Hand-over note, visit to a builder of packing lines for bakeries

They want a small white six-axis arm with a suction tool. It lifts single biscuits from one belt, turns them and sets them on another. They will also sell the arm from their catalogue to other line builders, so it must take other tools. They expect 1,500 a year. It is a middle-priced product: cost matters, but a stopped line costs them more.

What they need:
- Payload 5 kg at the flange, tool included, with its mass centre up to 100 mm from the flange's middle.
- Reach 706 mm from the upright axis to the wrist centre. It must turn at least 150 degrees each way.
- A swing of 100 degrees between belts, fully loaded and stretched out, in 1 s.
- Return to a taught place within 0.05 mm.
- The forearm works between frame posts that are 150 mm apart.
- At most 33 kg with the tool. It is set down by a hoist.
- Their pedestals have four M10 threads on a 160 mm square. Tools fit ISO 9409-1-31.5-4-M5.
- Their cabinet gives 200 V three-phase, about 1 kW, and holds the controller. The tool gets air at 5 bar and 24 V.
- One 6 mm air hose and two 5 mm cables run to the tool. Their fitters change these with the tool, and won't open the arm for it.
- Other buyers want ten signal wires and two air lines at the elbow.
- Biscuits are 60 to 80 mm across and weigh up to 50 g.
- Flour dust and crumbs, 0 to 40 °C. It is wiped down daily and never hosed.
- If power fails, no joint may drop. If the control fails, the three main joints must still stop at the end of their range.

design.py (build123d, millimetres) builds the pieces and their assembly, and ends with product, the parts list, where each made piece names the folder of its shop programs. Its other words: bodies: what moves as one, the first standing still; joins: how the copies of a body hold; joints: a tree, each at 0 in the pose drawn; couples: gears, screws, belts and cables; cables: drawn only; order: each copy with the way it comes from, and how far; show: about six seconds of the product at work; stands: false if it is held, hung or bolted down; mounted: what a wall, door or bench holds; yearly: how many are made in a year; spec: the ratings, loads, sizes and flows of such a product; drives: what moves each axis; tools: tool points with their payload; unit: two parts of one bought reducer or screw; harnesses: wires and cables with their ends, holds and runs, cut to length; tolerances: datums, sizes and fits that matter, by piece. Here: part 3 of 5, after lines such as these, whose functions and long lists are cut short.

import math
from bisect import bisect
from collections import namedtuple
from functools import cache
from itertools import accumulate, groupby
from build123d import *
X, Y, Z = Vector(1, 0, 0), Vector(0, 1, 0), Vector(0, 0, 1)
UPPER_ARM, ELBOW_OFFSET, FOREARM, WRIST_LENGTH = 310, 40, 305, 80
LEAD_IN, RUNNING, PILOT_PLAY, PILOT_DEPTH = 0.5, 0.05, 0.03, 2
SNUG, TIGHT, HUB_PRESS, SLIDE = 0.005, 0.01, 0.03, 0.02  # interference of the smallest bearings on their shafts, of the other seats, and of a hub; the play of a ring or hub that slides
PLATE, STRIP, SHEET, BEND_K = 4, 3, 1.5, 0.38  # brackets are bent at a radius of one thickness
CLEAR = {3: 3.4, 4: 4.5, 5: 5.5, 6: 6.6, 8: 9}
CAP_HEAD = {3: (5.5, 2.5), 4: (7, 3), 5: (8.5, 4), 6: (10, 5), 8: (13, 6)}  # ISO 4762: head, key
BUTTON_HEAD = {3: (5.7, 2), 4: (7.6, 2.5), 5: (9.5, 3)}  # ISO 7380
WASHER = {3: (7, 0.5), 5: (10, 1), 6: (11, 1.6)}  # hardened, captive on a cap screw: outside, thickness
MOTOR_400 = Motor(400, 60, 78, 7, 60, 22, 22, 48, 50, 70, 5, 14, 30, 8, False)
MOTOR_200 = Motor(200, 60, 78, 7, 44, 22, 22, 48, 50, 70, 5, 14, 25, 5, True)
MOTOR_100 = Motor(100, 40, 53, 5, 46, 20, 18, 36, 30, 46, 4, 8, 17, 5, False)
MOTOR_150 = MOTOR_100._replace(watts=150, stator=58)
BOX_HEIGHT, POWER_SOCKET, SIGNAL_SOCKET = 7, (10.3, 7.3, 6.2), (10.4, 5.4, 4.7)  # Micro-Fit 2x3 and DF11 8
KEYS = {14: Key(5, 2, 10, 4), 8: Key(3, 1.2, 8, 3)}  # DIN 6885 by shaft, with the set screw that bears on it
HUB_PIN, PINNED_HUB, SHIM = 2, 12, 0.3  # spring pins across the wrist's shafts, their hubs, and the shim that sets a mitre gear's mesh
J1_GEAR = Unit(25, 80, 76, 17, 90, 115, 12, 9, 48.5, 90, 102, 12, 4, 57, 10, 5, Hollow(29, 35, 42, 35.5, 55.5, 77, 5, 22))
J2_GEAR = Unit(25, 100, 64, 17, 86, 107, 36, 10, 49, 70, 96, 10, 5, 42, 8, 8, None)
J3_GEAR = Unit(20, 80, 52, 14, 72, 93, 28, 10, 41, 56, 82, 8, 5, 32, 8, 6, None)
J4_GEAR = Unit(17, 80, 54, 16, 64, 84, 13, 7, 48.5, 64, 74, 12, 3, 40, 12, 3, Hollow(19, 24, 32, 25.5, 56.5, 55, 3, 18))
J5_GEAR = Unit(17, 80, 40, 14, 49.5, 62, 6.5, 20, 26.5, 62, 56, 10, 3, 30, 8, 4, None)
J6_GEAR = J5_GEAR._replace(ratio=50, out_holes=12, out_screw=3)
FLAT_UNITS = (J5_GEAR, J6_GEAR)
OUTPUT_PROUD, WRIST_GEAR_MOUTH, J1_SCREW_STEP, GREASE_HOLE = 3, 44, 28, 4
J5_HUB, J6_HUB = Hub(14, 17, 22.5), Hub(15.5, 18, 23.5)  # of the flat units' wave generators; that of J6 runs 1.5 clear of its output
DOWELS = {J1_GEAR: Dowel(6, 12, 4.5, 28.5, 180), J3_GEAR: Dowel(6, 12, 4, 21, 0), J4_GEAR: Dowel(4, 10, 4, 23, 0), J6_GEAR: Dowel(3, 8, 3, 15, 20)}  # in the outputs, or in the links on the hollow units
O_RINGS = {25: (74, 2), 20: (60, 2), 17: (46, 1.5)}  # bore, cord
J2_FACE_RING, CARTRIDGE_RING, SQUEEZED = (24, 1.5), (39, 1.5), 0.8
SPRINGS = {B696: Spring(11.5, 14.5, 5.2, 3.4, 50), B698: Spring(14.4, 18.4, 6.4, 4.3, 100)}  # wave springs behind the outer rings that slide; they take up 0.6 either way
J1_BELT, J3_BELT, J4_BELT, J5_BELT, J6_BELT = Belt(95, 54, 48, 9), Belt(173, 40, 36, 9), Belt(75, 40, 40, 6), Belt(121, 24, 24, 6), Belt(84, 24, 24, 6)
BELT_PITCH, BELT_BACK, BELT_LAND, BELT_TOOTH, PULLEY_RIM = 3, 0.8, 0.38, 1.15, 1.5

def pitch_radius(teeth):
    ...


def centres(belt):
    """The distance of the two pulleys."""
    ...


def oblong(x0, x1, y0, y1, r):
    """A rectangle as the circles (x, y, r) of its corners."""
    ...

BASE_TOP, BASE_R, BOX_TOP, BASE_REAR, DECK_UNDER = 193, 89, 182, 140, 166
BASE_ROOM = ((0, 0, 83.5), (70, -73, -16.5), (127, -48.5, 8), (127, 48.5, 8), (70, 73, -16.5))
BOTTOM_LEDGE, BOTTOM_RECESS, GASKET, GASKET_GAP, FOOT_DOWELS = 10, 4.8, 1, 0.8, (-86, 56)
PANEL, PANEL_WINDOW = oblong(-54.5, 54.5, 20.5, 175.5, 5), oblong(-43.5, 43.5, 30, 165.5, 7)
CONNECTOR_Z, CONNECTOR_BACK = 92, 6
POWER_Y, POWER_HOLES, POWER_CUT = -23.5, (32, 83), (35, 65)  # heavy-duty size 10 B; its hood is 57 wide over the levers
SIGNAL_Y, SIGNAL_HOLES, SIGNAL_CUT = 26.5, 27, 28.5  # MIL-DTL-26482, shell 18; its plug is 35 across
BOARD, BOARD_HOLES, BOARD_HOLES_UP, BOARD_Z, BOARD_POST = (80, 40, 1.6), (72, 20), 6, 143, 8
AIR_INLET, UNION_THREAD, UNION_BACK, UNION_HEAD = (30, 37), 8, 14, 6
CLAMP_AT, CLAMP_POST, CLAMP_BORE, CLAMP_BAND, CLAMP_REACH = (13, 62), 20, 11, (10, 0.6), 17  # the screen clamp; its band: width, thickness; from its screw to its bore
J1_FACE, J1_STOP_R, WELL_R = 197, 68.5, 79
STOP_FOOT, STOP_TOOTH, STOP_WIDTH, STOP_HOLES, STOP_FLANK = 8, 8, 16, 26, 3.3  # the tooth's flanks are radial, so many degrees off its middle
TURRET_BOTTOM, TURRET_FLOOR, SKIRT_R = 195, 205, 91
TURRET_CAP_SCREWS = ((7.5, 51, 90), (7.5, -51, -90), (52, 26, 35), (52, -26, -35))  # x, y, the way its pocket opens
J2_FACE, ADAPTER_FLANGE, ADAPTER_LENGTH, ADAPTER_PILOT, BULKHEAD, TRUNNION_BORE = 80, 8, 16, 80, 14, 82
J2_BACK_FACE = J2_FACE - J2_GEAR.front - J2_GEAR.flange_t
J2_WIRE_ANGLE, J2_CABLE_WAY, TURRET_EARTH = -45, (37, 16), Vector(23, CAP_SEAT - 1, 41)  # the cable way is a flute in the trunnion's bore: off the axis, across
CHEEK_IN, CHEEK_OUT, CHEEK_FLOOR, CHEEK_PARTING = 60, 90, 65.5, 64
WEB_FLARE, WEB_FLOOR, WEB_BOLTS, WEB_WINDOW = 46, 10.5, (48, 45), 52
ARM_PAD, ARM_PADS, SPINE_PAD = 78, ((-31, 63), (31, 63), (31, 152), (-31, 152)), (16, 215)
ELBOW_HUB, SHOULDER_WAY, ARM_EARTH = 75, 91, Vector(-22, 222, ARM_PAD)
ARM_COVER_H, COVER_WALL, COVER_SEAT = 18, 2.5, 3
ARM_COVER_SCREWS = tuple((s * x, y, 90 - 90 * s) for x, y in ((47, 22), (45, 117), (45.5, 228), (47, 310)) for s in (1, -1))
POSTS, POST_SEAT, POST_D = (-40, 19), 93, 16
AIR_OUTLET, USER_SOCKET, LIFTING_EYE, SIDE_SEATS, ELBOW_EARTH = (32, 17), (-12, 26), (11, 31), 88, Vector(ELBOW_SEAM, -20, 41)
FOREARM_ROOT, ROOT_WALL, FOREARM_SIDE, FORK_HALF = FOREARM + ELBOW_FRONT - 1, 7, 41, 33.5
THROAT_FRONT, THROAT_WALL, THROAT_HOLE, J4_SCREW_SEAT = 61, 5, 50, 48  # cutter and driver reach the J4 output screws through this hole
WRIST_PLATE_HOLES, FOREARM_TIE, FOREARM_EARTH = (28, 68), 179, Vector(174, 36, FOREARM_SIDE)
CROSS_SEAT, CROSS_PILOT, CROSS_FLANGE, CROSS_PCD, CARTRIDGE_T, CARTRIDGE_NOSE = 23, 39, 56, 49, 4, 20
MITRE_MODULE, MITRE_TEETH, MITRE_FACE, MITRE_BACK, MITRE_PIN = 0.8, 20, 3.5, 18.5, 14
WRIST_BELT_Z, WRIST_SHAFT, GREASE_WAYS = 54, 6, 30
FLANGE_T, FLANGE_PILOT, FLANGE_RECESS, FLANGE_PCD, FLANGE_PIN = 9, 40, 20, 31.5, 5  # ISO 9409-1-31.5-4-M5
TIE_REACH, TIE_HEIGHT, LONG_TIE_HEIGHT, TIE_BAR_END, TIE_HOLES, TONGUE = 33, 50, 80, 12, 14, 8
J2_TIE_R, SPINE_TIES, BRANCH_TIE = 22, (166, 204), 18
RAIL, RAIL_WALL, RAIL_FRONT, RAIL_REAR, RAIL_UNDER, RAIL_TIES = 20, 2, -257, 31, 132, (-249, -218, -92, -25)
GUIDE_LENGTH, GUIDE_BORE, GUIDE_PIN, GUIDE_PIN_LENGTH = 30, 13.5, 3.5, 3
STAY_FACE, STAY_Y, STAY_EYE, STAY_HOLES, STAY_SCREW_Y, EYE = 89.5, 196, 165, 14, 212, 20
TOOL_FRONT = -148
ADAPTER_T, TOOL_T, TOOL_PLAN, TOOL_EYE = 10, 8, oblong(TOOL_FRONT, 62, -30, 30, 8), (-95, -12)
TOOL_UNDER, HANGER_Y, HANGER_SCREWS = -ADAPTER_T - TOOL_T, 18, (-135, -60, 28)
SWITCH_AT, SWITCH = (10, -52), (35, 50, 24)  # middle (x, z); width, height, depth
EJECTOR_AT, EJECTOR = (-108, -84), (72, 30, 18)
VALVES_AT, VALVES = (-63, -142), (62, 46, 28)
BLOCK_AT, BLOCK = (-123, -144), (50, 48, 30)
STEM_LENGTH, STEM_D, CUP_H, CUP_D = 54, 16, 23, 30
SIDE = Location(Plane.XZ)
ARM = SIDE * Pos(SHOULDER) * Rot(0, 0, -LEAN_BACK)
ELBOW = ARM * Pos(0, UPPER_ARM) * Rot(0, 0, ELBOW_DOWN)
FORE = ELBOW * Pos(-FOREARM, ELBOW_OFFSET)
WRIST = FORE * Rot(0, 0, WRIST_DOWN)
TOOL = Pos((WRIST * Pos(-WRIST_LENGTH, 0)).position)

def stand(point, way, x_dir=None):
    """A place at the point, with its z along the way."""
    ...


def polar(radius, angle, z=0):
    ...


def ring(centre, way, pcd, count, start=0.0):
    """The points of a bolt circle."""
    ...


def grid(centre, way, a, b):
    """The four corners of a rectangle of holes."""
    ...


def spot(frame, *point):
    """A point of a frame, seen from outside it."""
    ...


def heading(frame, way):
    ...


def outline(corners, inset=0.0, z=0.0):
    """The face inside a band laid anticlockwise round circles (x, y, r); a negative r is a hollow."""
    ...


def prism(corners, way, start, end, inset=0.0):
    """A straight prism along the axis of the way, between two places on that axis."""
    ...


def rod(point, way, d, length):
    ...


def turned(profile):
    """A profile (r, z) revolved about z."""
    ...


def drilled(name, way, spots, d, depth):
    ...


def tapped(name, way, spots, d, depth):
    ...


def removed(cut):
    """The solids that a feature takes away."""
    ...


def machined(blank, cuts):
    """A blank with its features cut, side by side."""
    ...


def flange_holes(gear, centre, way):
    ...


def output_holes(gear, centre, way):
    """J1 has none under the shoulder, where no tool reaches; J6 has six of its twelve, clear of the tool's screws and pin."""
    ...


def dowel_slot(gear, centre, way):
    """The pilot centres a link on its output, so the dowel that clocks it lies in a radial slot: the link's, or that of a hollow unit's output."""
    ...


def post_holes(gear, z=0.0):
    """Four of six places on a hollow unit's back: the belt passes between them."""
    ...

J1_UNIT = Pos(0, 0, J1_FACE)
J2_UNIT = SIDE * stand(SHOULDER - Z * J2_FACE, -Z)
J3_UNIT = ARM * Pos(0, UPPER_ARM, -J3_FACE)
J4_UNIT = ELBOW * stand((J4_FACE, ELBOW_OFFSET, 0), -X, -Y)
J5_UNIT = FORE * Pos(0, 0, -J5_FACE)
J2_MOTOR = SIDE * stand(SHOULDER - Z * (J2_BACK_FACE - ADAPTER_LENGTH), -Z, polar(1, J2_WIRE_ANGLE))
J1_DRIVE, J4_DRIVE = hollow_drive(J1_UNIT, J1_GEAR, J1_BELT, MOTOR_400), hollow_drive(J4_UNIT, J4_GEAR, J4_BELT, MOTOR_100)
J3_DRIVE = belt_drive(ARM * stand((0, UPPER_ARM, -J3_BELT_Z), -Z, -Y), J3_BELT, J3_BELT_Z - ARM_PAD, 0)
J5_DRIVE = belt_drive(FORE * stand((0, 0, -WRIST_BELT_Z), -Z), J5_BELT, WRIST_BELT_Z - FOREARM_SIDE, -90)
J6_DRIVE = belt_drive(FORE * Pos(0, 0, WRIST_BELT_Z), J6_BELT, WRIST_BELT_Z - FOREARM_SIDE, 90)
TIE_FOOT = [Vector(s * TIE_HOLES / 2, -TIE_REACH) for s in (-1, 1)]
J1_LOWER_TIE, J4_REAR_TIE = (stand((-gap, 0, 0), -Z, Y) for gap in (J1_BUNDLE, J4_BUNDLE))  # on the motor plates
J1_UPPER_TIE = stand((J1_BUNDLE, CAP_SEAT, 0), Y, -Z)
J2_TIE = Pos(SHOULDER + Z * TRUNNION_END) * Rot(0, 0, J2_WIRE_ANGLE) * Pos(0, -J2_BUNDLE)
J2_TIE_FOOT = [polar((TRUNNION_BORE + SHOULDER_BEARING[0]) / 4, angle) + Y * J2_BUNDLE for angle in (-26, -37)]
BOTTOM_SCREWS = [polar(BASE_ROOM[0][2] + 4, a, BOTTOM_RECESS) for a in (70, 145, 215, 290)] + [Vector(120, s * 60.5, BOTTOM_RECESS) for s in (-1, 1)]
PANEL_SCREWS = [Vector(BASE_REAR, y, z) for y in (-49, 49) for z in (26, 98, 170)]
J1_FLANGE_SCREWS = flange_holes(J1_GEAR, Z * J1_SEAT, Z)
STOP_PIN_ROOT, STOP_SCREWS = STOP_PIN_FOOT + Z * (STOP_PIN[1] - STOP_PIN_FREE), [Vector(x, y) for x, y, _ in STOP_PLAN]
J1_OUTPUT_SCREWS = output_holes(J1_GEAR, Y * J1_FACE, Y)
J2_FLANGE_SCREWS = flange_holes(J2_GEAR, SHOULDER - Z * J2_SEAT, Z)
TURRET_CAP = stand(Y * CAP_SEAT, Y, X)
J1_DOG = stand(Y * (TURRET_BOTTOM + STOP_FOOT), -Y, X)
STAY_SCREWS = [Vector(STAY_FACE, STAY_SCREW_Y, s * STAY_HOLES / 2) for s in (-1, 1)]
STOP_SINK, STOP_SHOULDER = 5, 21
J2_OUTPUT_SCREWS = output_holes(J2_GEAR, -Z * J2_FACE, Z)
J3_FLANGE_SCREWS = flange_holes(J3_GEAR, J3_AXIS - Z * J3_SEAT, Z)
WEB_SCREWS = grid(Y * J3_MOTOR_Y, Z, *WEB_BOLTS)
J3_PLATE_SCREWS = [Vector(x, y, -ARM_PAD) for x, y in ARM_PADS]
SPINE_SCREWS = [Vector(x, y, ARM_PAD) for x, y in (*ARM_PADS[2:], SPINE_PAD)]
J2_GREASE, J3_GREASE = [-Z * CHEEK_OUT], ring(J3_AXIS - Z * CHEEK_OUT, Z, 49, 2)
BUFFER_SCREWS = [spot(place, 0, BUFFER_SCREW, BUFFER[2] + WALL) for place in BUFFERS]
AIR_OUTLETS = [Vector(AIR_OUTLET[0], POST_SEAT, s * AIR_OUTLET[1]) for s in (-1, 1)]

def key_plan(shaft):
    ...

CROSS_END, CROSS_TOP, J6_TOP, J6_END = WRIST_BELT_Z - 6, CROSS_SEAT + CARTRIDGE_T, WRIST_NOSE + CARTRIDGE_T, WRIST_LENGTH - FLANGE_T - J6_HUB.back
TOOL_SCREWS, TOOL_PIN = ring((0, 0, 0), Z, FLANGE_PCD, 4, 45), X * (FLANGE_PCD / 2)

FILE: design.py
GUIDE_SEAT = RAIL / 2 - RAIL_WALL - 0.1
HOSE_GUIDE = [(GUIDE_BORE / 2, -12, 0.4), (GUIDE_SEAT, -12, 0.4), (GUIDE_SEAT, 0), (RAIL / 2, 0), (RAIL / 2, GUIDE_LENGTH / 2, 1), (RAIL / 2 - 1.5, GUIDE_LENGTH / 2),
              (RAIL / 2 - 1.5, GUIDE_LENGTH, 0.4), (GUIDE_BORE / 2, GUIDE_LENGTH, 0.8)]
RAIL_BUSH = [(GUIDE_BORE / 2, -7, 0.3), (GUIDE_SEAT, -7, 0.3), (GUIDE_SEAT, 0), (RAIL / 2, 0), (RAIL / 2, 3, 0.4), (GUIDE_BORE / 2, 3, 1.5)]
GUIDE_CUTS = [drilled("hole for the tip of the set screw", X, [(GUIDE_SEAT, 0, -GUIDE_PIN)], 3.1, 2)]


def make_hose_guide():
    return machined(turned(HOSE_GUIDE), GUIDE_CUTS)


def make_rail_bush():
    return machined(turned(RAIL_BUSH), GUIDE_CUTS)


# ---- Hose rail, in the elbow's coordinates, and the tool's cup block
RAIL_AXIS = RAIL_UNDER + RAIL / 2
RAIL_SET_SCREWS = [Vector(x, RAIL_AXIS, -RAIL / 2) for x in (RAIL_FRONT + GUIDE_PIN, RAIL_REAR - GUIDE_PIN)]  # flush; they hold as pins, in shear
RAIL_CUTS = [drilled("key holes", Y, [(x, RAIL_UNDER + RAIL) for x in POSTS], 10.5, RAIL_WALL + 1),
             drilled("rail screws", Y, [(x, RAIL_UNDER + RAIL_WALL) for x in POSTS], CLEAR[5], RAIL_WALL + 1),
             tapped("set screws of guide and bush", -Z, RAIL_SET_SCREWS, 3, RAIL_WALL + 1.5)]


def make_hose_rail():
    with BuildPart() as tube:
        with BuildSketch(Plane(stand((RAIL_FRONT, RAIL_AXIS), X))):
            Rectangle(RAIL, RAIL)
            Rectangle(RAIL - 2 * RAIL_WALL, RAIL - 2 * RAIL_WALL, mode=Mode.SUBTRACT)
        extrude(amount=RAIL_REAR - RAIL_FRONT)
    return machined(tube.part, RAIL_CUTS)


# The tool's units lie on the hanger with their backs, on z = 0.
def on_hanger(at):
    return TOOL * Pos(0, HANGER_Y) * SIDE * Pos(*at)


def unit_holes(size, z=0.0):
    return [Vector(s * (size[0] / 2 - 6), s * (size[1] / 2 - 6), z) for s in (-1, 1)]


STEM_AT, BLOCK_PORT, GAUGE_PORT = Vector(0, -BLOCK[1] / 2, HANGER_Y), Vector(0, 12, BLOCK[2]), Vector(0, -5, BLOCK[2])
CUP_BLOCK_CUTS = [drilled("fixing screws", Z, unit_holes(BLOCK, BLOCK[2]), CLEAR[4], BLOCK[2] + 0.5), tapped("ports of ejector and vacuum switch", Z, [BLOCK_PORT, GAUGE_PORT], 5, 10),
                  tapped("stem", -Y, [STEM_AT], 8, 12), drilled("vacuum passage", -Y, [STEM_AT], 5, 39)]


def block(size):
    with BuildPart() as box:
        Box(*size, align=(Align.CENTER, Align.CENTER, Align.MIN))
    return box.part


def make_cup_block():
    return machined(block(BLOCK), CUP_BLOCK_CUTS)


# ---- Plates, cut by laser
def pierced(face, *holes):
    """A flat with holes (points, d) and slots (points, d, travel along x)."""
    with BuildSketch() as flat:
        add(face)
        for points, d, *travel in holes:
            with Locations([(Vector(p).X, Vector(p).Y) for p in points]):
                if travel:
                    SlotCenterToCenter(travel[0], d, mode=Mode.SUBTRACT)
                else:
                    Circle(d / 2, mode=Mode.SUBTRACT)
    return flat.sketch


def mirrored(half, radius):
    """A polygon from its half above the x axis, with rounded corners."""
    with BuildSketch() as flat:
        Polygon(*[(x, -y) for x, y in half], *half[::-1], align=None)
        fillet(flat.vertices(), radius)
    return flat.sketch


def plate(flat, thickness, cuts=()):
    with BuildPart() as piece:
        extrude(flat, thickness, dir=Z)
    return machined(piece.part, cuts)


def motor_holes(motor, x=0.0, z=0.0):
    return ring((x, 0, z), Z, motor.pcd, 4, 45)


def motor_plate_flat(face, motor, belt, slots, screw):
    """The motor slides with its plate to tighten the belt."""
    return pierced(face, ([(centres(belt), 0)], motor.pilot + 0.3), (slots, CLEAR[screw] + 0.15, 3))


def hollow_plate_flat(face, motor, belt, gear, gap):
    """Its cable hole is open to one side, so that the motor comes off without unthreading the harness."""
    with BuildSketch() as flat:
        add(face)
        Circle(HOLLOW_PLATE_HOLE / 2, mode=Mode.SUBTRACT)
        Rectangle(gap, 60, align=(Align.CENTER, Align.MAX), mode=Mode.SUBTRACT)
        fillet([v for v in flat.vertices() if abs(abs(v.X) - gap / 2) < 0.01], 1.5)
    return motor_plate_flat(flat.sketch, motor, belt, post_holes(gear), gear.hollow.post_screw)


def motor_plate_cuts(motor, belt, tie=None):
    ties = [tapped("tie bracket screws", Z, [spot(tie, p) + Z * motor.plate for p in TIE_FOOT], 3, motor.plate + 1.5)] if tie else []
    return [tapped("motor screws", Z, motor_holes(motor, centres(belt), motor.plate), motor.screw, motor.plate + 2), *ties]


HOLLOW_PLATE_HOLE = 36
J1_PLATE_CUTS, J3_PLATE_CUTS = motor_plate_cuts(MOTOR_400, J1_BELT, J1_LOWER_TIE), motor_plate_cuts(MOTOR_200, J3_BELT)
J4_PLATE_CUTS, WRIST_PLATE_CUTS = motor_plate_cuts(MOTOR_150, J4_BELT, J4_REAR_TIE), motor_plate_cuts(MOTOR_100, J6_BELT)


def j1_plate_flat():
    return hollow_plate_flat(mirrored([(-45, 14), (-29, 42), (30, 42), (44, 31), (97, 31)], 4), MOTOR_400, J1_BELT, J1_GEAR, 16)


def j3_plate_flat():
    return motor_plate_flat(outline(oblong(151, 254, -37, 37, 5)), MOTOR_200, J3_BELT, [(UPPER_ARM - y, x) for x, y in ARM_PADS], 4)


def j4_plate_flat():
    with BuildSketch() as flat:
        add(mirrored([(-40, 11), (-20, 29), (19.5, 29), (19.5, 21.5), (73.5, 21.5)], 2))
        add(outline(oblong(ELBOW_OFFSET - TONGUE / 2, ELBOW_OFFSET + TONGUE / 2, 0, 46, 2)))  # the harness rests on this tongue in its braid, clear of the belt
    return hollow_plate_flat(flat.sketch, MOTOR_150, J4_BELT, J4_GEAR, 10)


def wrist_plate_flat():
    x = centres(J6_BELT)
    return motor_plate_flat(outline(oblong(x - 21, x + 21, -39.5, 39.5, 3)), MOTOR_100, J6_BELT, grid(X * x, Z, *WRIST_PLATE_HOLES), 3)


def make_j1_motor_plate():
    return plate(j1_plate_flat(), MOTOR_400.plate, J1_PLATE_CUTS)


def make_j3_motor_plate():
    return plate(j3_plate_flat(), MOTOR_200.plate, J3_PLATE_CUTS)


def make_j4_motor_plate():
    return plate(j4_plate_flat(), MOTOR_150.plate, J4_PLATE_CUTS)


def make_wrist_motor_plate():
    return plate(wrist_plate_flat(), MOTOR_100.plate, WRIST_PLATE_CUTS)


def bottom_plate_flat():
    return pierced(outline(BASE_ROOM, 0.5 - BOTTOM_LEDGE), (BOTTOM_SCREWS, CLEAR[4]))


def make_bottom_plate():
    return plate(bottom_plate_flat(), SHEET)


def bottom_gasket_flat():
    return bottom_plate_flat() - outline(BASE_ROOM, 1.5)


def make_bottom_gasket():
    return plate(bottom_gasket_flat(), GASKET)


def panel_flat():
    return pierced(outline(PANEL), ([(p.Y, p.Z) for p in PANEL_SCREWS], CLEAR[4]))


def connector_gasket_flat():
    return panel_flat() - outline(PANEL_WINDOW)


def make_connector_gasket():
    return plate(connector_gasket_flat(), GASKET)


REAR = stand(X * (BASE_REAR + GASKET_GAP), X)
POWER_AT, SIGNAL_AT = Vector(POWER_Y, CONNECTOR_Z, PLATE), Vector(SIGNAL_Y, CONNECTOR_Z, PLATE)
POWER_SCREWS, SIGNAL_SCREWS = grid(POWER_AT, Z, *POWER_HOLES), grid(SIGNAL_AT, Z, SIGNAL_HOLES, SIGNAL_HOLES)
BOARD_POSTS, EARTH_SCREW = grid(Y * (BOARD_Z + BOARD_HOLES_UP), Z, *BOARD_HOLES), Vector(0, 37)
AIR_INLETS = [Vector(s * AIR_INLET[0], AIR_INLET[1], PLATE) for s in (-1, 1)]
PANEL_CUTS = [tapped("power connector, earth screw and clamp post", Z, [*POWER_SCREWS, EARTH_SCREW + Z * PLATE, Vector(*CLAMP_AT, PLATE)], 4, PLATE + 2),
              tapped("signal connector and board posts", Z, [*SIGNAL_SCREWS, *(p + Z * PLATE for p in BOARD_POSTS)], 3, PLATE + 1.5), tapped("air inlets", Z, AIR_INLETS, UNION_THREAD, PLATE + 3)]


def connector_plate_flat():
    with BuildSketch() as flat:
        add(panel_flat())
        with Locations((POWER_Y, CONNECTOR_Z)):
            RectangleRounded(*POWER_CUT, 2, mode=Mode.SUBTRACT)
    return pierced(flat.sketch, ([SIGNAL_AT], SIGNAL_CUT))


def make_connector_plate():
    return plate(connector_plate_flat(), PLATE, PANEL_CUTS)


def spine_flat():
    """The strip under the near cover to which the harness is tied. Two eyes in its cross bar take the tie of the branch to the J3 motor."""
    cross = ARM_PADS[2][1]
    with BuildSketch() as flat:
        add(outline(oblong(-6, 6, cross - 5, SPINE_PAD[1] + 6, 3)))
        add(outline(oblong(-37, 37, cross - 6, cross + 6, 5.5)))
        add(outline(oblong(-5, SPINE_PAD[0] + 6, SPINE_PAD[1] - 6, SPINE_PAD[1] + 6, 5.5)))
    return pierced(flat.sketch, (SPINE_SCREWS, CLEAR[3]), ([(BRANCH_TIE + x, cross) for x in (-4, 4)], 4))


def make_harness_spine():
    return plate(spine_flat(), STRIP)


HANGER_TOPS = [Vector(x, HANGER_Y + TOOL_T / 2) for x in HANGER_SCREWS]
TOOL_UNITS = ((SWITCH_AT, SWITCH), (EJECTOR_AT, EJECTOR), (VALVES_AT, VALVES), (BLOCK_AT, BLOCK))
HANGER_WINDOWS = ((-128, -68, -64, -30), (-66, -42, -114, -74), (-52, -14, -66, -30))
UNIT_WINDOWS = ((-6, 26, -63, -41), (-130, -86, -99, -73), (-80, -46, -159, -123), (-134, -112, -159, -120))  # behind the units, to spare payload
HANGER_CUTS = [tapped("units", Z, [Vector(*at) + p for at, size in TOOL_UNITS for p in unit_holes(size, TOOL_T)], 4, TOOL_T + 2),
               tapped("hanger screws", Y, [(x, TOOL_UNDER, TOOL_T / 2) for x in HANGER_SCREWS], 4, 10)]
TOOL_PLATE_CUTS = [drilled("tool screws", Z, [p + Z * TOOL_T for p in TOOL_SCREWS], CLEAR[5], TOOL_T + 1), drilled("pin", Z, [Z * TOOL_T - TOOL_PIN], FLANGE_PIN + 0.1, TOOL_T + 1),
                   drilled("hanger screws", Z, [p + Z * TOOL_T for p in HANGER_TOPS], CLEAR[4], TOOL_T + 1)]


def tool_plate_flat():
    return pierced(outline(TOOL_PLAN), ([TOOL_EYE], EYE), ([(-52, -5)], 26, 16), ([(-128, -6), (43, -6)], 26))


def make_tool_plate():
    return plate(tool_plate_flat(), TOOL_T, TOOL_PLATE_CUTS)


def hanger_flat():
    with BuildSketch() as flat:
        Polygon((TOOL_FRONT, -168), (-30, -168), (-30, -80), (36, -80), (36, TOOL_UNDER), (TOOL_FRONT, TOOL_UNDER), align=None)
        fillet(flat.vertices(), 4)
        add([outline(oblong(*window, 6)) for window in HANGER_WINDOWS + UNIT_WINDOWS], mode=Mode.SUBTRACT)
    return flat.sketch


def make_tool_hanger():
    return plate(hanger_flat(), TOOL_T, HANGER_CUTS)


def tie_head(top):
    """The wide end of a tongue, which keeps the tie on it."""
    return [(-4, top - 7), (-11, top - 7), (-11, top), (11, top), (11, top - 7), (4, top - 7)]


# ---- Brackets with one bend. The foot lies on z = 0 toward -y, the leg's outer face on y = 0. Both outlines start and end at the bend.
Angle = namedtuple("Angle", "thickness width foot leg holes hole")
TIE_BRACKET = Angle(STRIP, (-TONGUE / 2, TONGUE / 2), [(-4, 5 - TIE_REACH), (-11, 5 - TIE_REACH), (-11, -4 - TIE_REACH), (11, -4 - TIE_REACH), (11, 5 - TIE_REACH), (4, 5 - TIE_REACH)],
                    tie_head(TIE_HEIGHT), TIE_FOOT, CLEAR[3])
LONG_TIE_BRACKET = TIE_BRACKET._replace(leg=tie_head(LONG_TIE_HEIGHT))  # it gives the harness its length to twist in, under J1 and behind J4
SHOULDER_BRACKET = Angle(STRIP, (32, 40), [(32, -26), (41, -26), (47, -15), (47, -9), (40, -9)], [(32, 21), (J2_TIE_R - 6, 21), (J2_TIE_R - 6, 29), (40, 29)], J2_TIE_FOOT, CLEAR[3])
STAY_REACH = STAY_EYE - STAY_FACE
HOSE_STAY = Angle(PLATE, (-15, 15), [(-15, -23), (15, -23)], [(-15, STAY_REACH + 15), (15, STAY_REACH + 15)], [(s * STAY_HOLES / 2, STAY_Y - STAY_SCREW_Y) for s in (-1, 1)], CLEAR[4])
STAY = SIDE * stand((STAY_FACE, STAY_Y), X, Z)


def flap(angle, points, root):
    with BuildSketch() as flat:
        with BuildLine():
            Polyline((angle.width[0], root), *points, (angle.width[1], root), close=True)
        make_face()
        fillet([v for v in flat.vertices() if abs(v.Y - root) > 0.01], angle.thickness / 2)
    return flat.sketch


def angle_flaps(angle):
    """The flat of the foot and the flat of the leg."""
    foot, leg = flap(angle, angle.foot, -2 * angle.thickness), flap(angle, angle.leg, 2 * angle.thickness)
    return pierced(foot, (angle.holes, angle.hole)), pierced(leg, ([(0, STAY_REACH)], EYE)) if angle is HOSE_STAY else leg


def bent(angle):
    t, (foot, leg) = angle.thickness, angle_flaps(angle)
    with BuildPart() as bracket:
        extrude(foot, t, dir=Z)
        revolve(bracket.faces().sort_by(Axis.Y)[-1], Axis((0, -2 * t, 2 * t), X), 90)
        extrude(Plane.XZ * leg, t, dir=-Y)
    return bracket.part


def make_tie_bracket():
    return bent(TIE_BRACKET)


def make_long_tie_bracket():
    return bent(LONG_TIE_BRACKET)


def tie_bar_flat():
    """The harness leaves J4 in a free coil, and is tied under this bar in the forearm's near window."""
    with BuildSketch() as flat:
        Polygon(*TIE_BRACKET.foot, *reversed(tie_head(TIE_BAR_END)), align=None)
        fillet(flat.vertices(), STRIP / 2)
    return pierced(flat.sketch, (TIE_FOOT, CLEAR[3]))


def make_forearm_tie_bar():
    return plate(tie_bar_flat(), STRIP)


def make_shoulder_bracket():
    return bent(SHOULDER_BRACKET)


def make_hose_stay():
    return bent(HOSE_STAY)


BOARD_PLACE = REAR * stand((0, BOARD_Z, -BOARD_POST), -Z, -X)
CELL_AT, CELL_HOLES = (3, 7.5), 16.9  # holder of a 2/3 A cell


def make_battery_board():
    with BuildPart() as board:
        with BuildSketch():
            Rectangle(*BOARD[:2])
            with Locations(*grid(Y * BOARD_HOLES_UP, Z, *BOARD_HOLES), *ring(CELL_AT, Z, CELL_HOLES, 2)):
                Circle(1.6, mode=Mode.SUBTRACT)
        extrude(amount=BOARD[2])
    return board.part


# ---- Bought: servomotors. The face lies on z = 0, the shaft points along z.
def motor_length(motor):
    return motor.stator + motor.brake + motor.encoder


def motor_sockets(motor):
    """The mouths of the power and the encoder socket."""
    if motor.tail_sockets:
        return [stand((0, y, -motor_length(motor)), -Z, Y) for y in (-7, 7)]
    return [stand((motor.side / 2 + BOX_HEIGHT, 0, z), X, Z) for z in (-17, -31)]


def socket_rooms(motor):
    return [mouth * Rot(180, 0, 0) * block(size) for mouth, size in zip(motor_sockets(motor), (POWER_SOCKET, SIGNAL_SOCKET))]


def motor_section(motor, grooved):
    with BuildSketch() as square:
        Rectangle(motor.side, motor.side)
        Circle(motor.corner / 2, mode=Mode.INTERSECT)
        if grooved:
            with Locations(motor_holes(motor)):
                Circle(motor.screw + 0.6, mode=Mode.SUBTRACT)
    return square.sketch


@cache
def make_motor_stator(motor):
    with BuildPart() as stator:
        extrude(motor_section(motor, False), -motor.flange)
        extrude(motor_section(motor, True), -motor.stator)
        add(rod((0, 0, 0), Z, motor.pilot, 2.5))
        add(rod(Z * 3, -Z, motor.shaft + RUNNING, motor.stator + 3), mode=Mode.SUBTRACT)
        add(rod(-Z * (motor.flange + 2), -Z, 0.55 * motor.side + 1, motor.stator - motor.flange - 6), mode=Mode.SUBTRACT)
        add([rod(p, -Z, CLEAR[motor.screw], motor.flange) for p in motor_holes(motor)], mode=Mode.SUBTRACT)
        if not motor.tail_sockets:
            add(prism(oblong(-6, 6, -38.5, -9.5, 1.5), X, motor.side / 2, motor.side / 2 + BOX_HEIGHT))
            add(socket_rooms(motor), mode=Mode.SUBTRACT)
    return stator.part


@cache
def make_motor_brake(motor):
    with BuildPart() as brake:
        extrude(Pos(0, 0, -motor.stator) * motor_section(motor, True), -motor.brake)
        add([rod(-Z * motor.stator, -Z, d, depth) for d, depth in ((0.7 * motor.side + 1, 5), (motor.shaft + RUNNING, motor.brake))], mode=Mode.SUBTRACT)
    return brake.part


@cache
def make_motor_encoder(motor):
    top, end, r = -motor.stator - motor.brake, -motor_length(motor), motor.cap / 2
    with BuildPart() as encoder:
        add(turned([(0, end), (r, end, 2), (r, top), (r - 3, top), (r - 3, top - 8), (0, top - 8)]))
        if motor.tail_sockets:
            add(socket_rooms(motor), mode=Mode.SUBTRACT)
    return encoder.part


@cache
def make_key(shaft):
    """DIN 6885 A, as it lies in a shaft along z."""
    top = shaft / 2 + KEYS[shaft].proud
    with BuildPart() as key:
        add(prism(key_plan(shaft), X, top - KEYS[shaft].width, top))
    return key.part


@cache
def make_motor_rotor(motor):
    tail, key = -motor.stator - motor.brake, KEYS[motor.shaft]
    with BuildPart() as rotor:
        add(turned([(0, tail - 5), (motor.shaft / 2, tail - 5), (motor.shaft / 2, motor.reach, LEAD_IN), (0, motor.reach)]))
        add(rod(-Z * (motor.flange + 2.1), -Z, 0.55 * motor.side, motor.stator - motor.flange - 6.2))  # magnets
        add(rod(-Z * (motor.stator + 1), -Z, 0.7 * motor.side, 3))  # brake disc
        add(rod(Z * (tail - 4), -Z, motor.cap - 10, 1))  # code disc
        add(prism([(0, z, key.width / 2) for z in (motor.reach / 2, motor.reach - 1 - key.width / 2)], X, motor.shaft / 2 - 1.5, motor.shaft / 2 + key.proud))
        if motor.shaft == 14:
            add(rod(Z * motor.reach, -Z, 5, 12), mode=Mode.SUBTRACT)
    return rotor.part


# ---- Bought: strain wave units. The output face lies on z = 0 and looks along z.
def cup_radius(gear):
    return gear.size * 1.27


def cam_span(gear):
    """Where the wave generator's bearing lies."""
    low = -gear.length + (9 if gear.hollow else 2)
    return low, low + (5 if gear in FLAT_UNITS else round(0.4 * gear.size))


def thread_depth(gear):
    return 2 * gear.out_screw if gear.out_screw < 8 else 12


@cache
def make_reducer_housing(gear):
    """The circular spline, in one with the outer ring of the crossed roller bearing."""
    cup, (low, high), seat, race = cup_radius(gear), cam_span(gear), -gear.front - gear.flange_t, gear.out / 2 + RUNNING
    inside = [(race, -OUTPUT_PROUD), (race, -gear.out_t - 0.3), (cup + 1, -gear.out_t - 0.3), (cup + 1, high), (cup + RUNNING, high), (cup + RUNNING, low - 0.3)]
    mouth = gear.hollow.shaft / 2 + RUNNING if gear.hollow else WRIST_GEAR_MOUTH / 2 if gear in FLAT_UNITS else cup + 0.5
    outside = [(gear.tail / 2, -gear.length, 0.4), (gear.tail / 2, seat), (gear.flange / 2, seat), (gear.flange / 2, -gear.front), (gear.body / 2, -gear.front)]
    with BuildPart() as housing:
        add(turned([*inside, (mouth, low - 0.3), (mouth, -gear.length), *(outside[:1] + outside[3:] if gear in FLAT_UNITS else outside), (gear.body / 2, -OUTPUT_PROUD, 0.4)]))
        add([rod(p, -Z, CLEAR[gear.screw], gear.flange_t) for p in flange_holes(gear, -Z * gear.front, Z)], mode=Mode.SUBTRACT)
        if gear.hollow:
            add([rod(p, Z, gear.hollow.post_screw, 8) for p in post_holes(gear, -gear.length)], mode=Mode.SUBTRACT)
        else:
            r, cord = O_RINGS[gear.size][0] / 2, O_RINGS[gear.size][1]
            add(turned([(r, seat), (r + 1.35 * cord, seat), (r + 1.35 * cord, seat + SQUEEZED * cord), (r, seat + SQUEEZED * cord)]), mode=Mode.SUBTRACT)
    return housing.part


@cache
def make_reducer_output(gear, pilot_bearing=None):
    """The flexspline's cup on the inner ring of the crossed roller bearing."""
    cup, low, hole = cup_radius(gear), cam_span(gear)[0], gear.hollow.shaft / 2 + RUNNING if gear.hollow else 10 if gear == J2_GEAR else 0
    back, root = -gear.out_t, min(gear.out / 2, cup - 1)
    with BuildPart() as output:
        add(turned([(hole, 0), (hole, back), (gear.out / 2, back), (gear.out / 2, 0, 0.4)]))
        add(turned([(root - 2, back), (root - 2, back - 1.2), (cup - 0.6, back - 1.2), (cup - 0.6, low), (cup, low), (cup, back - 0.6), (root, back - 0.6), (root, back)]))
        add([rod(p, -Z, gear.out_screw, thread_depth(gear)) for p in output_holes(gear, (0, 0, 0), Z)], mode=Mode.SUBTRACT)
        if gear.hollow:
            add(removed(dowel_slot(gear, (0, 0, 0), Z)), mode=Mode.SUBTRACT)
        elif pin := DOWELS.get(gear):
            add(rod(polar(pin.radius, pin.angle), -Z, pin.d, pin.length - pin.proud + 0.5), mode=Mode.SUBTRACT)
        if gear == J6_GEAR:  # grease outlet
            add(rod((0, 0, 0), -Z, 5, gear.out_t), mode=Mode.SUBTRACT)
        if pilot_bearing:
            add(rod(-Z * gear.out_t, Z, pilot_bearing[1] + SLIDE, pilot_bearing[2] + SPRINGS[pilot_bearing].fitted), mode=Mode.SUBTRACT)
    return output.part


def keyway(shaft):
    top = shaft / 2 + KEYS[shaft].proud + 0.3
    return Pos(top / 2, 0, -100) * block((top, KEYS[shaft].width, 200))


def pinned_bore(z):
    """The bore of a hub on a wrist shaft, and the hole for its pin."""
    return [rod(-Z * 50, Z, WRIST_SHAFT + SLIDE, 100), rod((-15, 0, z), X, HUB_PIN, 30)]


J2_CAM_TOP = J2_BACK_FACE - ADAPTER_LENGTH + MOTOR_400.reach - J2_FACE


@cache
def make_wave_generator(gear):
    rim, (low, high) = cup_radius(gear) - 0.6 - RUNNING, cam_span(gear)
    with BuildPart() as cam:
        if gear.hollow:
            h = gear.hollow
            add(turned([(h.bore / 2, -0.5), (h.bore / 2, -h.length), (h.end / 2, -h.length, 0.3), (h.end / 2, -gear.length - 0.4), (h.shaft / 2, -gear.length - 0.4),
                        (h.shaft / 2, low), (rim, low), (rim, high), (h.shaft / 2, high), (h.shaft / 2, -0.5)]))
            add([rod(p, Z, 3, 6) for p in ring(-Z * h.length, Z, h.pcd, 6)], mode=Mode.SUBTRACT)
        elif gear in FLAT_UNITS:
            (top, pin, back), hub, dish = J5_HUB if gear == J5_GEAR else J6_HUB, PINNED_HUB / 2, CARTRIDGE_NOSE / 2 + 1
            nose = [(hub, -top - 0.5), (4, -top - 0.5), (4, -top)] if gear == J5_GEAR else [(hub, -top, 0.3)]  # the pilot bearing of J5 lies on a boss
            add(turned([(0, -top), (0, -back), (4, -back), (4, low + 2.5), (dish, low + 2.5), (dish, low), (rim, low), (rim, high, 0.3), (hub, high), *nose]))
            add(pinned_bore(-pin), mode=Mode.SUBTRACT)
        else:
            top, end = J2_CAM_TOP if gear.size == 25 else high + 5, 1 - gear.length
            add(turned([(7, top), (7, end), (12, end), (12, low), (rim, low), (rim, high, 0.4), (12, high), (12, top)]))
            add(keyway(14), mode=Mode.SUBTRACT)
            if gear.size == 25:  # its floor is screwed to the end of the motor shaft
                add(turned([(CLEAR[5] / 2, top), (12, top), (12, top + 2), (CLEAR[5] / 2, top + 2)]))
        if not gear.hollow:  # grease passes between the balls of its bearing, which is drawn solid, with holes
            add([rod(p, Z, GREASE_HOLE, high - low) for p in ring(Z * low, Z, rim + 12, 6, 30)], mode=Mode.SUBTRACT)
    return cam.part


@cache
def make_o_ring(size):
    with BuildPart() as seal:
        Torus(sum(size) / 2, size[1] / 2)
    return seal.part

def o_ring(face, size):
    """An O-ring in the recess above a face."""
    return face * Pos(0, 0, SQUEEZED * size[1] / 2) * make_o_ring(size)


def unit_ring(unit, gear):
    return o_ring(unit * Pos(0, 0, -gear.front - gear.flange_t), O_RINGS[gear.size])


@cache
def make_lip_seal(size):
    """Its lip looks along z, to the grease."""
    r, rim, width = size[0] / 2, size[1] / 2, size[2]
    t = (rim - r) / 5
    return turned([(r + t, 0), (rim, 0), (rim, width, 0.3), (rim - 1.2 * t, width), (rim - 1.2 * t, 1.2), (r + 2 * t, 1.2), (r + 1.5 * t, width - t), (r + t / 2, width - t), (r - 0.1, width - 2 * t)])


# ---- Bought: bearings, belts, pulleys, gears
def raceway(size, play=0.0):
    """The inner ring's shoulder with the groove of the balls."""
    race, middle, half = size[0] / 2 + 0.16 * (size[1] - size[0]) + play, size[2] / 2, 0.2 * size[2]
    return [(race, middle - half), (race - half / 2, middle - half / 2), (race - half / 2, middle + half / 2), (race, middle + half)]


@cache
def make_inner_ring(size):
    r, groove = size[0] / 2, raceway(size)
    return turned([(r, 0, 0.2), (groove[0][0], 0), *groove, (groove[0][0], size[2]), (r, size[2], 0.2)])


@cache
def make_outer_ring(size):
    """With the balls and seals."""
    r, balls, lip = size[1] / 2, raceway(size, RUNNING), size[1] / 2 - 0.15 * (size[1] - size[0])
    return turned([(balls[0][0], 0.3), (lip, 0.3), (lip, 0), (r, 0, 0.2), (r, size[2], 0.2), (lip, size[2]), (lip, size[2] - 0.3), (balls[0][0], size[2] - 0.3), *balls[::-1]])


@cache
def make_wave_spring(bearing):
    spring = SPRINGS[bearing]
    return turned([(spring.inside / 2, 0), (spring.outside / 2, 0), (spring.outside / 2, spring.fitted), (spring.inside / 2, spring.fitted)])


def make_belt(belt):
    r1, r2, span = pitch_radius(belt.driven), pitch_radius(belt.driver), centres(belt)
    lean = math.asin((r1 - r2) / span)
    run, wrap = span * math.cos(lean), r2 * (math.pi - 2 * lean)

    def point(s, h):
        """The point s along the loop, clockwise from the top of the first pulley, and h outside the pitch line."""
        if s < run:
            return (r1 + h) * math.sin(lean) + s * math.cos(lean), (r1 + h) * math.cos(lean) - s * math.sin(lean)
        if s < run + wrap:
            return X * span + polar(r2 + h, math.degrees(math.pi / 2 - lean - (s - run) / r2))
        if (s := s - run - wrap) < run:
            return span + (r2 + h) * math.sin(lean) - s * math.cos(lean), -(r2 + h) * math.cos(lean) - s * math.sin(lean)
        return polar(r1 + h, math.degrees(lean - math.pi / 2 - (s - run) / r1))

    tooth = ((-0.9, 0), (-0.5, BELT_TOOTH), (0.5, BELT_TOOTH), (0.9, 0))
    teeth = Wire.make_polygon([point((k + 0.5) * BELT_PITCH + u, -BELT_LAND - depth) for k in range(belt.teeth) for u, depth in tooth])
    with BuildPart() as loop:
        extrude(Pos(0, 0, -belt.width / 2) * Face(outline([(0, 0, r1), (span, 0, r2)], -BELT_BACK).outer_wire(), [teeth]), belt.width, dir=Z)
    return loop.part


def toothed_wheel(teeth, width, flanges=(Z, -Z)):
    """The flanged rim of a pulley, centred on z = 0."""
    r, half = pitch_radius(teeth) - BELT_LAND, width / 2 + PULLEY_RIM
    groove = ((-1.05, 0), (-0.65, 1.3), (0.65, 1.3), (1.05, 0))
    with BuildPart() as wheel:
        extrude(Face(Wire.make_polygon([polar(r - depth, 360 * k / teeth + math.degrees(u / r), -half) for k in range(teeth) for u, depth in groove])), 2 * half, dir=Z)
        add([rod(way * half, -way, 2 * r + 4, 1) for way in flanges])
    return wheel.part


@cache
def make_pulley(teeth, width, shaft, flanges=(Z, -Z)):
    with BuildPart() as pulley:
        add(toothed_wheel(teeth, width, flanges))
        Hole(shaft / 2)
        add([keyway(shaft), rod((0, 0, 0), X, KEYS[shaft].screw, pitch_radius(teeth))], mode=Mode.SUBTRACT)
    return pulley.part


def make_motor_pulley(belt, motor):
    """It has one flange, on the motor's side, and slides into a belt that is there."""
    return make_pulley(belt.driver, belt.width, motor.shaft, (-Z,))


def make_pinned_pulley(belt, collar):
    with BuildPart() as pulley:
        add(toothed_wheel(belt.driven, belt.width))
        if collar:
            add(rod((0, 0, 0), -Z, 8, WRIST_BELT_Z - CROSS_END))
        add(pinned_bore(0), mode=Mode.SUBTRACT)
    return pulley.part


def make_ring_pulley(gear, belt):
    half = belt.width / 2 + PULLEY_RIM
    with BuildPart() as pulley:
        add(toothed_wheel(belt.driven, belt.width))
        Hole(gear.hollow.bore / 2)
        add(rod(Z * half, -Z, gear.hollow.end, PILOT_DEPTH), mode=Mode.SUBTRACT)
        with PolarLocations(gear.hollow.pcd / 2, 6):
            Hole(CLEAR[3] / 2)
    return pulley.part


@cache
def make_mitre_gear():
    """Its cones meet in the origin; its hub points along z."""
    r, m, lean = MITRE_MODULE * MITRE_TEETH / 2, MITRE_MODULE, math.sqrt(0.5)
    flank = ((0.9, -1.25), (0.88, -0.55), (0.72, 0), (0.53, 0.5), (0.28, 1))  # half thickness and height, in modules
    tooth = [(-w, h) for w, h in flank] + list(flank[::-1])
    heel = [polar(r + h * m * lean, 360 * k / MITRE_TEETH + math.degrees(w * m / (r + h * m * lean)), r - h * m * lean) for k in range(MITRE_TEETH) for w, h in tooth]
    toe, tip = 1 - MITRE_FACE * lean / r, m * lean
    with BuildPart() as gear:
        add(Solid.make_loft([Wire.make_polygon([p * (z / p.Z) for p in heel]) for z in (4, 10)], ruled=True))
        add(turned([(0, r * toe + 0.8), (r * toe - 0.8, r * toe + 0.8), (r * toe + 1, r * toe - 1), (r + 1, r - 1), (r - 2 * tip, r + 2 * tip), (0, r + 2 * tip)]), mode=Mode.INTERSECT)
        add(turned([(0, r + 1), (PINNED_HUB / 2, r + 1), (PINNED_HUB / 2, MITRE_BACK - SHIM, 0.3), (0, MITRE_BACK - SHIM)]))
        add(pinned_bore(MITRE_PIN), mode=Mode.SUBTRACT)
    return gear.part


@cache
def make_shim():
    r = WRIST_SHAFT / 2 + SLIDE
    return turned([(r, -SHIM), (r + 1.3, -SHIM), (r + 1.3, 0), (r, 0)])


# ---- Bought: fasteners
def hexagon(flats, low, high):
    with BuildPart() as bar:
        with BuildSketch(Plane.XY.offset(low)):
            RegularPolygon(flats / 2, 6, major_radius=False)
        extrude(amount=high - low)
    return bar.part


CAP, BUTTON, WITH_WASHER = "ISO4762", "ISO7380", "cap screw with washer"


@cache
def make_screw(standard, d, length):
    """A captive washer is drawn in one with its screw"""
    head, key = (BUTTON_HEAD if standard == BUTTON else CAP_HEAD)[d]
    washer, t = WASHER[d] if standard == WITH_WASHER else (head, 0)
    top = [(head / 2, 0.08 * d), (0.45 * head, 0.22 * d), (0.33 * head, 0.43 * d), (0.23 * head, 0.55 * d)] if standard == BUTTON else [(head / 2, t + d, 0.1 * d)]
    with BuildPart() as screw:
        add(turned([(0, t - length), (d / 2, t - length, 0.12 * d), (d / 2, 0), (washer / 2, 0), (washer / 2, t), (head / 2, t), *top, (0, top[-1][1])]))
        add(hexagon(key, t + 0.45 * (top[-1][1] - t), t + d), mode=Mode.SUBTRACT)
    return screw.part


SET_SCREW = {3: 4, 4: 6}  # thread: length


@cache
def make_set_screw(d, length):
    with BuildPart() as screw:
        add(turned([(0, -length), (d / 2, -length, 0.12 * d), (d / 2, 0), (0, 0)]))
        add(hexagon(d / 2, -0.4 * length, 0), mode=Mode.SUBTRACT)
    return screw.part


def set_screw(frame, shaft):
    """A set screw on the key of a shaft."""
    d, tip = KEYS[shaft].screw, shaft / 2 + KEYS[shaft].proud
    return frame * stand(X * (tip + SET_SCREW[d]), X) * make_set_screw(d, SET_SCREW[d])


@cache
def make_hub_pin():
    """Its slit is not drawn"""
    r, half = HUB_PIN / 2, PINNED_HUB / 2
    return turned([(0.6 * r, -half), (r, -half, 0.2), (r, half, 0.2), (0.6 * r, half)])


def hub_pins(frame, shaft):
    return [frame * stand(Z * z, X) * make_hub_pin() for z in shaft[2]]


@cache
def make_standoff(d, length, stud=6):
    with BuildPart() as post:
        add(hexagon(CAP_HEAD[d][0], 0, length))
        add(rod((0, 0, 0), -Z, d, stud))
        add(rod(Z * length, -Z, d, min(length - 2, 10)), mode=Mode.SUBTRACT)
    return post.part


EARTH_RING, LOCK_WASHER = 0.8, (4.3, 8, 0.5)  # DIN 6798 A


@cache
def make_lock_washer():
    return turned([(LOCK_WASHER[0] / 2, 0), (LOCK_WASHER[1] / 2, 0), (LOCK_WASHER[1] / 2, LOCK_WASHER[2]), (LOCK_WASHER[0] / 2, LOCK_WASHER[2])])


CLAMP_MIDDLE = Vector(CLAMP_REACH, 0, CLAMP_BORE / 2 + CLAMP_BAND[1])


def make_screen_clamp():
    """A P-clip without a liner, closed. Its two ears lie on z = 0, and its screw stands on the z axis."""
    width, t = CLAMP_BAND
    with BuildPart() as clip:
        add(rod(CLAMP_MIDDLE - Y * width / 2, Y, CLAMP_BORE + 2 * t, width))
        extrude(outline(oblong(-width / 2, CLAMP_REACH, -width / 2, width / 2, 2)), 2 * t, dir=Z)
        add([rod(CLAMP_MIDDLE - Y * width, Y, CLAMP_BORE, 2 * width), rod(-Z, Z, CLEAR[4], 3)], mode=Mode.SUBTRACT)
    return clip.part


@cache
def make_dowel(d, length):
    return turned([(0, 0), (d / 2, 0, d / 10), (d / 2, length, d / 10), (0, length)])


def output_dowel(unit, gear):
    pin = DOWELS[gear]
    return unit * Pos(polar(pin.radius, pin.angle, -pin.proud if gear.hollow else pin.proud - pin.length)) * make_dowel(pin.d, pin.length)


def make_blanking_plug():
    r, lip = THROAT_HOLE / 2, THROAT_WALL + 1.5
    return turned([(0, -2), (r + 2.5, -2, 1), (r + 2.5, 0), (r, 0), (r, THROAT_WALL), (r + 1.2, THROAT_WALL), (r + 1.2, lip, 1), (r - 2.5, lip), (r - 2.5, 0), (0, 0)])


# ---- Bought: connectors and pneumatics
POWER_FLANGE, SIGNAL_FLANGE, USER_SOCKET_BACK, FITTING_H = 4, 2, 10, 15


def make_power_connector():
    """A bulkhead housing with its insert and the pins of its lever."""
    with BuildPart() as housing:
        add(prism(oblong(-21.5, 21.5, -46.5, 46.5, 4), Z, 0, POWER_FLANGE))
        add(prism(oblong(-20, 20, -36.5, 36.5, 5), Z, 0, 28))
        add(prism(oblong(-17, 17, -32, 32, 3), Z, -CONNECTOR_BACK, 0))
        add(prism(oblong(-17, 17, -33, 33, 3), Z, 14, 28), mode=Mode.SUBTRACT)
        add([rod((-23, y, 16), X, 6, 46) for y in (-22, 22)])
        add([rod(p, Z, CLEAR[4], POWER_FLANGE) for p in grid((0, 0, 0), Z, *POWER_HOLES)], mode=Mode.SUBTRACT)
    return housing.part


def make_signal_connector():
    """A flanged receptacle with the three pins of its bayonet."""
    with BuildPart() as shell:
        add(prism(oblong(-16.65, 16.65, -16.65, 16.65, 3), Z, 0, SIGNAL_FLANGE))
        add([Rot(0, 0, angle) * rod(Z * 9, Y, 2, 15.5) for angle in (0, 120, 240)])
        add(rod(-Z * CONNECTOR_BACK, Z, SIGNAL_CUT - 0.5, CONNECTOR_BACK + 14))
        add([rod(Z * 14, -Z, 25, 10), *(rod(p, Z, CLEAR[3], SIGNAL_FLANGE) for p in grid((0, 0, 0), Z, SIGNAL_HOLES, SIGNAL_HOLES))], mode=Mode.SUBTRACT)
    return shell.part


def make_user_socket():
    return turned([(0, -USER_SOCKET_BACK), (6, -USER_SOCKET_BACK, 0.6), (6, 0), (8, 0), (8, 3, 0.4), (7, 3), (7, 7, 0.4), (5.5, 7), (5.5, 1), (0, 1)])


@cache
def make_air_union():
    """A bulkhead fitting: an M5 port outside, a push-in port inside."""
    with BuildPart() as union:
        add(turned([(0, -UNION_BACK), (UNION_THREAD / 2, -UNION_BACK, 0.6), (UNION_THREAD / 2, 0), (0, 0)]))
        add(hexagon(11, 0, UNION_HEAD))
        add([rod(Z * UNION_HEAD, -Z, 5, 7.5), rod(-Z * UNION_BACK, Z, 3, 10), rod(-Z * UNION_BACK, Z, 2, UNION_BACK)], mode=Mode.SUBTRACT)
    return union.part


@cache
def make_grommet(panel):
    r = EYE / 2
    return turned([(r - 3, -2.5, 0.8), (r + 1.2, -2.5, 1), (r + 1.2, 0), (r, 0), (r, panel), (r + 1.2, panel), (r + 1.2, panel + 2.5, 1), (r - 3, panel + 2.5, 0.8)])


@cache
def make_rail_tie():
    with BuildPart() as tie:
        add(prism(oblong(-RAIL / 2 - 1, RAIL / 2 + 1, -RAIL / 2 - 1, RAIL / 2 + 1, 1), X, -2, 2))
        add(prism(oblong(-3, 3, -RAIL / 2 - 5, -RAIL / 2, 1), X, -3, 3))
        Box(10, RAIL, RAIL, mode=Mode.SUBTRACT)
    return tie.part


SWITCH_PORT, SWITCH_LEAD = Vector(SWITCH[0] / 2, 8, 12), Vector(SWITCH[0] / 2, 19, 12)
EJECTOR_SUPPLY, EJECTOR_VACUUM = Vector(EJECTOR[0] / 2, -5, 9), Vector(-20, 2, EJECTOR[2] + 12)
VALVE_SUPPLY, VALVE_OUT, VALVE_LEAD = Vector(9, VALVES[1] / 2, 22), Vector(22, 14, VALVES[2]), Vector(0, VALVES[1] / 2, 23)


def pneumatic_unit(size, extras, reliefs):
    """A body with two fixing holes, what stands on it, and its ports and grooves."""
    with BuildPart() as unit:
        add(prism(oblong(-size[0] / 2, size[0] / 2, -size[1] / 2, size[1] / 2, 2), Z, 0, size[2]))
        add(extras)
        add([*reliefs, *(rod(p, Z, CLEAR[4], 60) for p in unit_holes(size))], mode=Mode.SUBTRACT)
    return unit.part


def make_vacuum_switch():
    buttons = [rod((x, -8, SWITCH[2]), Z, 5, 1.5) for x in (-9, 0, 9)]
    return pneumatic_unit(SWITCH, buttons, [rod(SWITCH_PORT, -X, 4, 10), Pos(0, 6, SWITCH[2] - 0.6) * block((26, 13, 1))])


def make_ejector():
    """With its silencer on top, and the vacuum filter and the elbow in front."""
    extras = [rod((-6, EJECTOR[1] / 2, 9), Y, 16, 16), rod((-4, -4, EJECTOR[2] + 5), X, 18, 40), rod(EJECTOR_VACUUM, -Z, 13, 13)]
    return pneumatic_unit(EJECTOR, extras, [rod(EJECTOR_SUPPLY, -X, 4, 10), rod(EJECTOR_VACUUM, -Z, 4, 10)])


def make_valve_block():
    slices = [Pos(x, 0, VALVES[2]) * block((8, 28, 5)) for x in (-18, -8, 2, 12)]
    return pneumatic_unit(VALVES, slices, [rod(VALVE_SUPPLY, -Y, 6, 10), rod(VALVE_OUT, -Z, 4, 10)])


@cache
def make_air_fitting():
    with BuildPart() as fitting:
        add(turned([(0, -4), (2.5, -4, 0.4), (2.5, 0), (4.5, 0), (4.5, FITTING_H, 0.5), (0, FITTING_H)]))
        add(hexagon(10, 0, 5))
        add([rod(Z * FITTING_H, -Z, 4, 11), rod(Z * FITTING_H, -Z, 2.5, 20)], mode=Mode.SUBTRACT)
    return fitting.part


def make_suction_cup():
    """A bellows cup on its M5 nipple."""
    r = CUP_D / 2
    return turned([(1.2, -6), (2.5, -6), (2.5, 0), (6, 0), (6, 6), (r - 1, 11), (8, 16), (r, CUP_H), (r - 1, CUP_H), (6, 16), (r - 4, 11), (1.2, 6)])


# ---- Screws: standard, thread, length, body, and where their heads bear
# Cap screws are 12.9 and button heads 10.9. They and the set screws go in with thread locker, those through plastics with a polyamide patch,
# plugs, air fittings and the cup's stem with thread sealant; none of these is drawn
Screws = namedtuple("Screws", "standard d length body places")


def heads(frame, points, way, grip=0.0):
    """The places of screws whose heads look along the way, a grip above the points."""
    return [frame * stand(Vector(p) + way * grip, way) for p in points]


def motor_heads(place, motor):
    return heads(place, motor_holes(motor), -Z, motor.flange)


def cover_heads(place, screws):
    return heads(place, [s[:2] for s in screws], Z, COVER_SEAT)


def ring_pulley_heads(drive, gear, belt):
    return heads(drive.driven, ring((0, 0, 0), Z, gear.hollow.pcd, 6), -Z, belt.width / 2 + PULLEY_RIM)


def turning_with(frame, wheel):
    """A frame turned about its z, so that its x is the wheel's."""
    return stand(frame.position, heading(frame, Z), heading(wheel, X))


NEAR_ARM_COVER, FAR_ARM_COVER = ARM * Pos(0, 0, CHEEK_OUT), ARM * stand(-Z * CHEEK_OUT, -Z, -X)
NEAR_CHEEK, FAR_CHEEK = FORE * Pos(0, 0, FOREARM_SIDE), FORE * stand(-Z * FOREARM_SIDE, -Z)
LONG_TIE_BRACKETS = [J1_DRIVE.plate * J1_LOWER_TIE, J4_DRIVE.plate * J4_REAR_TIE]
J1_INPUT, J3_INPUT, J4_INPUT, J5_INPUT = (turning_with(u, d.driven) for u, d in ((J1_UNIT, J1_DRIVE), (J3_UNIT, J3_DRIVE), (J4_UNIT, J4_DRIVE), (J5_UNIT, J5_DRIVE)))
J2_INPUT, CROSS = turning_with(J2_UNIT, J2_MOTOR), turning_with(FORE, J6_DRIVE.driven)
NOSE = WRIST * stand((0, 0, 0), -X)
J6_INPUT = NOSE * Rot(0, 0, 180 / MITRE_TEETH - (WRIST.inverse() * CROSS).orientation.Z)
HANGER = on_hanger((0, 0))
AIR_UNIONS = heads(REAR, AIR_INLETS, Z) + heads(ELBOW, AIR_OUTLETS, Y)
SCREEN_CLAMP = REAR * stand((*CLAMP_AT, -CLAMP_POST), -Z, X)
EARTHS = {"base": REAR * stand(EARTH_SCREW, -Z, Y), "turret": SIDE * stand(TURRET_EARTH, Y, -Z), "upper arm": ARM * stand(ARM_EARTH, Z, -Y),
          "elbow": ELBOW * stand(ELBOW_EARTH, X, Y), "forearm": FORE * stand(FOREARM_EARTH, Z, -Y)}  # bare faces; each lug's wire leaves along x
J2_ADAPTER_PLACE, J3_OUTPUT = turning_with(J2_MOTOR, J2_UNIT), turning_with(J3_UNIT, ELBOW)

SCREWS = {
    "J1 flange screw": Screws(CAP, 4, 18, "base", heads(Pos(), J1_FLANGE_SCREWS, Z, J1_GEAR.flange_t)),
    "J1 pulley screw": Screws(CAP, 3, 14, "J1 input", ring_pulley_heads(J1_DRIVE, J1_GEAR, J1_BELT)),
    "J1 motor screw": Screws(CAP, 5, 16, "base", motor_heads(J1_DRIVE.motor, MOTOR_400)),
    "J1 plate screw": Screws(CAP, 5, 16, "base", heads(J1_DRIVE.plate, post_holes(J1_GEAR), -Z)),
    "Base tie screw": Screws(CAP, 3, 8, "base", heads(LONG_TIE_BRACKETS[0], TIE_FOOT, Z, STRIP)),
    "Power connector screw": Screws(CAP, 4, 8, "base", heads(REAR, POWER_SCREWS, Z, POWER_FLANGE)),
    "Signal connector screw": Screws(CAP, 3, 6, "base", heads(REAR, SIGNAL_SCREWS, Z, SIGNAL_FLANGE)),
    **{f"{link.capitalize()} earth screw": Screws(CAP, 4, 6 if link == "base" else 8, link, heads(place, [(0, 0)], Z, EARTH_RING + LOCK_WASHER[2])) for link, place in EARTHS.items()},
    "Turret stop screw": Screws(CAP, 5, 12, "turret", heads(SIDE * J1_DOG, STOP_SCREWS, Z, STOP_FOOT - STOP_SINK)),
    "Board screw": Screws(CAP, 3, 6, "base", heads(REAR, BOARD_POSTS, -Z, BOARD_POST + BOARD[2])),
    "Screen clamp screw": Screws(CAP, 4, 8, "base", heads(SCREEN_CLAMP, [(0, 0)], Z, 2 * CLAMP_BAND[1])),
    "Connector plate screw": Screws(CAP, 4, 10, "base", heads(Pos(), PANEL_SCREWS, X, GASKET_GAP + PLATE)),
    "Air inlet plug": Screws(BUTTON, 5, 6, "base", heads(REAR, AIR_INLETS, Z, UNION_HEAD)),
    "Bottom plate screw": Screws(BUTTON, 4, 8, "base", heads(Pos(), BOTTOM_SCREWS, -Z, GASKET_GAP + SHEET)),
    "J1 output screw": Screws(WITH_WASHER, 5, 18, "turret", heads(SIDE, J1_OUTPUT_SCREWS, Y, TURRET_FLOOR - J1_FACE)),  # at 9 kN each they carry 230 N m by friction, greased
    "J2 motor screw": Screws(CAP, 5, 14, "turret", motor_heads(J2_MOTOR, MOTOR_400)),
    "J2 cam screw": Screws(CAP, 5, 10, "J2 rotor", heads(J2_UNIT, [Z * J2_CAM_TOP], Z, 2)),
    "J2 flange screw": Screws(CAP, 5, 30, "turret", heads(SIDE, J2_FLANGE_SCREWS, -Z, ADAPTER_FLANGE + J2_GEAR.flange_t)),
    "Turret tie screw": Screws(CAP, 3, 8, "turret", heads(SIDE * J1_UPPER_TIE, TIE_FOOT, Z, STRIP)),
    "Shoulder bracket screw": Screws(CAP, 3, 8, "turret", heads(SIDE * J2_TIE, J2_TIE_FOOT, Z, STRIP)),
    "Turret cap screw": Screws(CAP, 4, 10, "turret", cover_heads(SIDE * TURRET_CAP, TURRET_CAP_SCREWS)),
    "Hose stay screw": Screws(CAP, 4, 10, "turret", heads(SIDE, STAY_SCREWS, X, PLATE)),
    "J2 output screw": Screws(CAP, 8, 20, "upper arm", heads(ARM, J2_OUTPUT_SCREWS, -Z, CHEEK_OUT - J2_FACE)),
    "J2 grease plug": Screws(BUTTON, 5, 6, "upper arm", heads(ARM, J2_GREASE, -Z)),
    "J3 flange screw": Screws(CAP, 5, 20, "upper arm", heads(ARM, J3_FLANGE_SCREWS, Z, J3_GEAR.flange_t)),
    "J3 motor screw": Screws(CAP, 5, 12, "upper arm", motor_heads(J3_DRIVE.motor, MOTOR_200)),
    "J3 plate screw": Screws(CAP, 4, 12, "upper arm", heads(ARM, J3_PLATE_SCREWS, -Z, MOTOR_200.plate)),
    "J3 grease plug": Screws(BUTTON, 3, 6, "upper arm", heads(ARM, J3_GREASE, -Z)),
    "Web screw": Screws(CAP, 6, 22, "upper arm", heads(ARM, WEB_SCREWS, Z, WEB_FLOOR)),
    "Buffer screw": Screws(BUTTON, 3, 12, "upper arm", heads(ARM, BUFFER_SCREWS, Z)),
    "Spine screw": Screws(CAP, 3, 8, "upper arm", heads(ARM, SPINE_SCREWS, Z, STRIP)),
    "Near arm cover screw": Screws(CAP, 4, 10, "upper arm", cover_heads(NEAR_ARM_COVER, ARM_COVER_SCREWS)),
    "Far arm cover screw": Screws(CAP, 4, 10, "upper arm", cover_heads(FAR_ARM_COVER, ARM_COVER_SCREWS)),
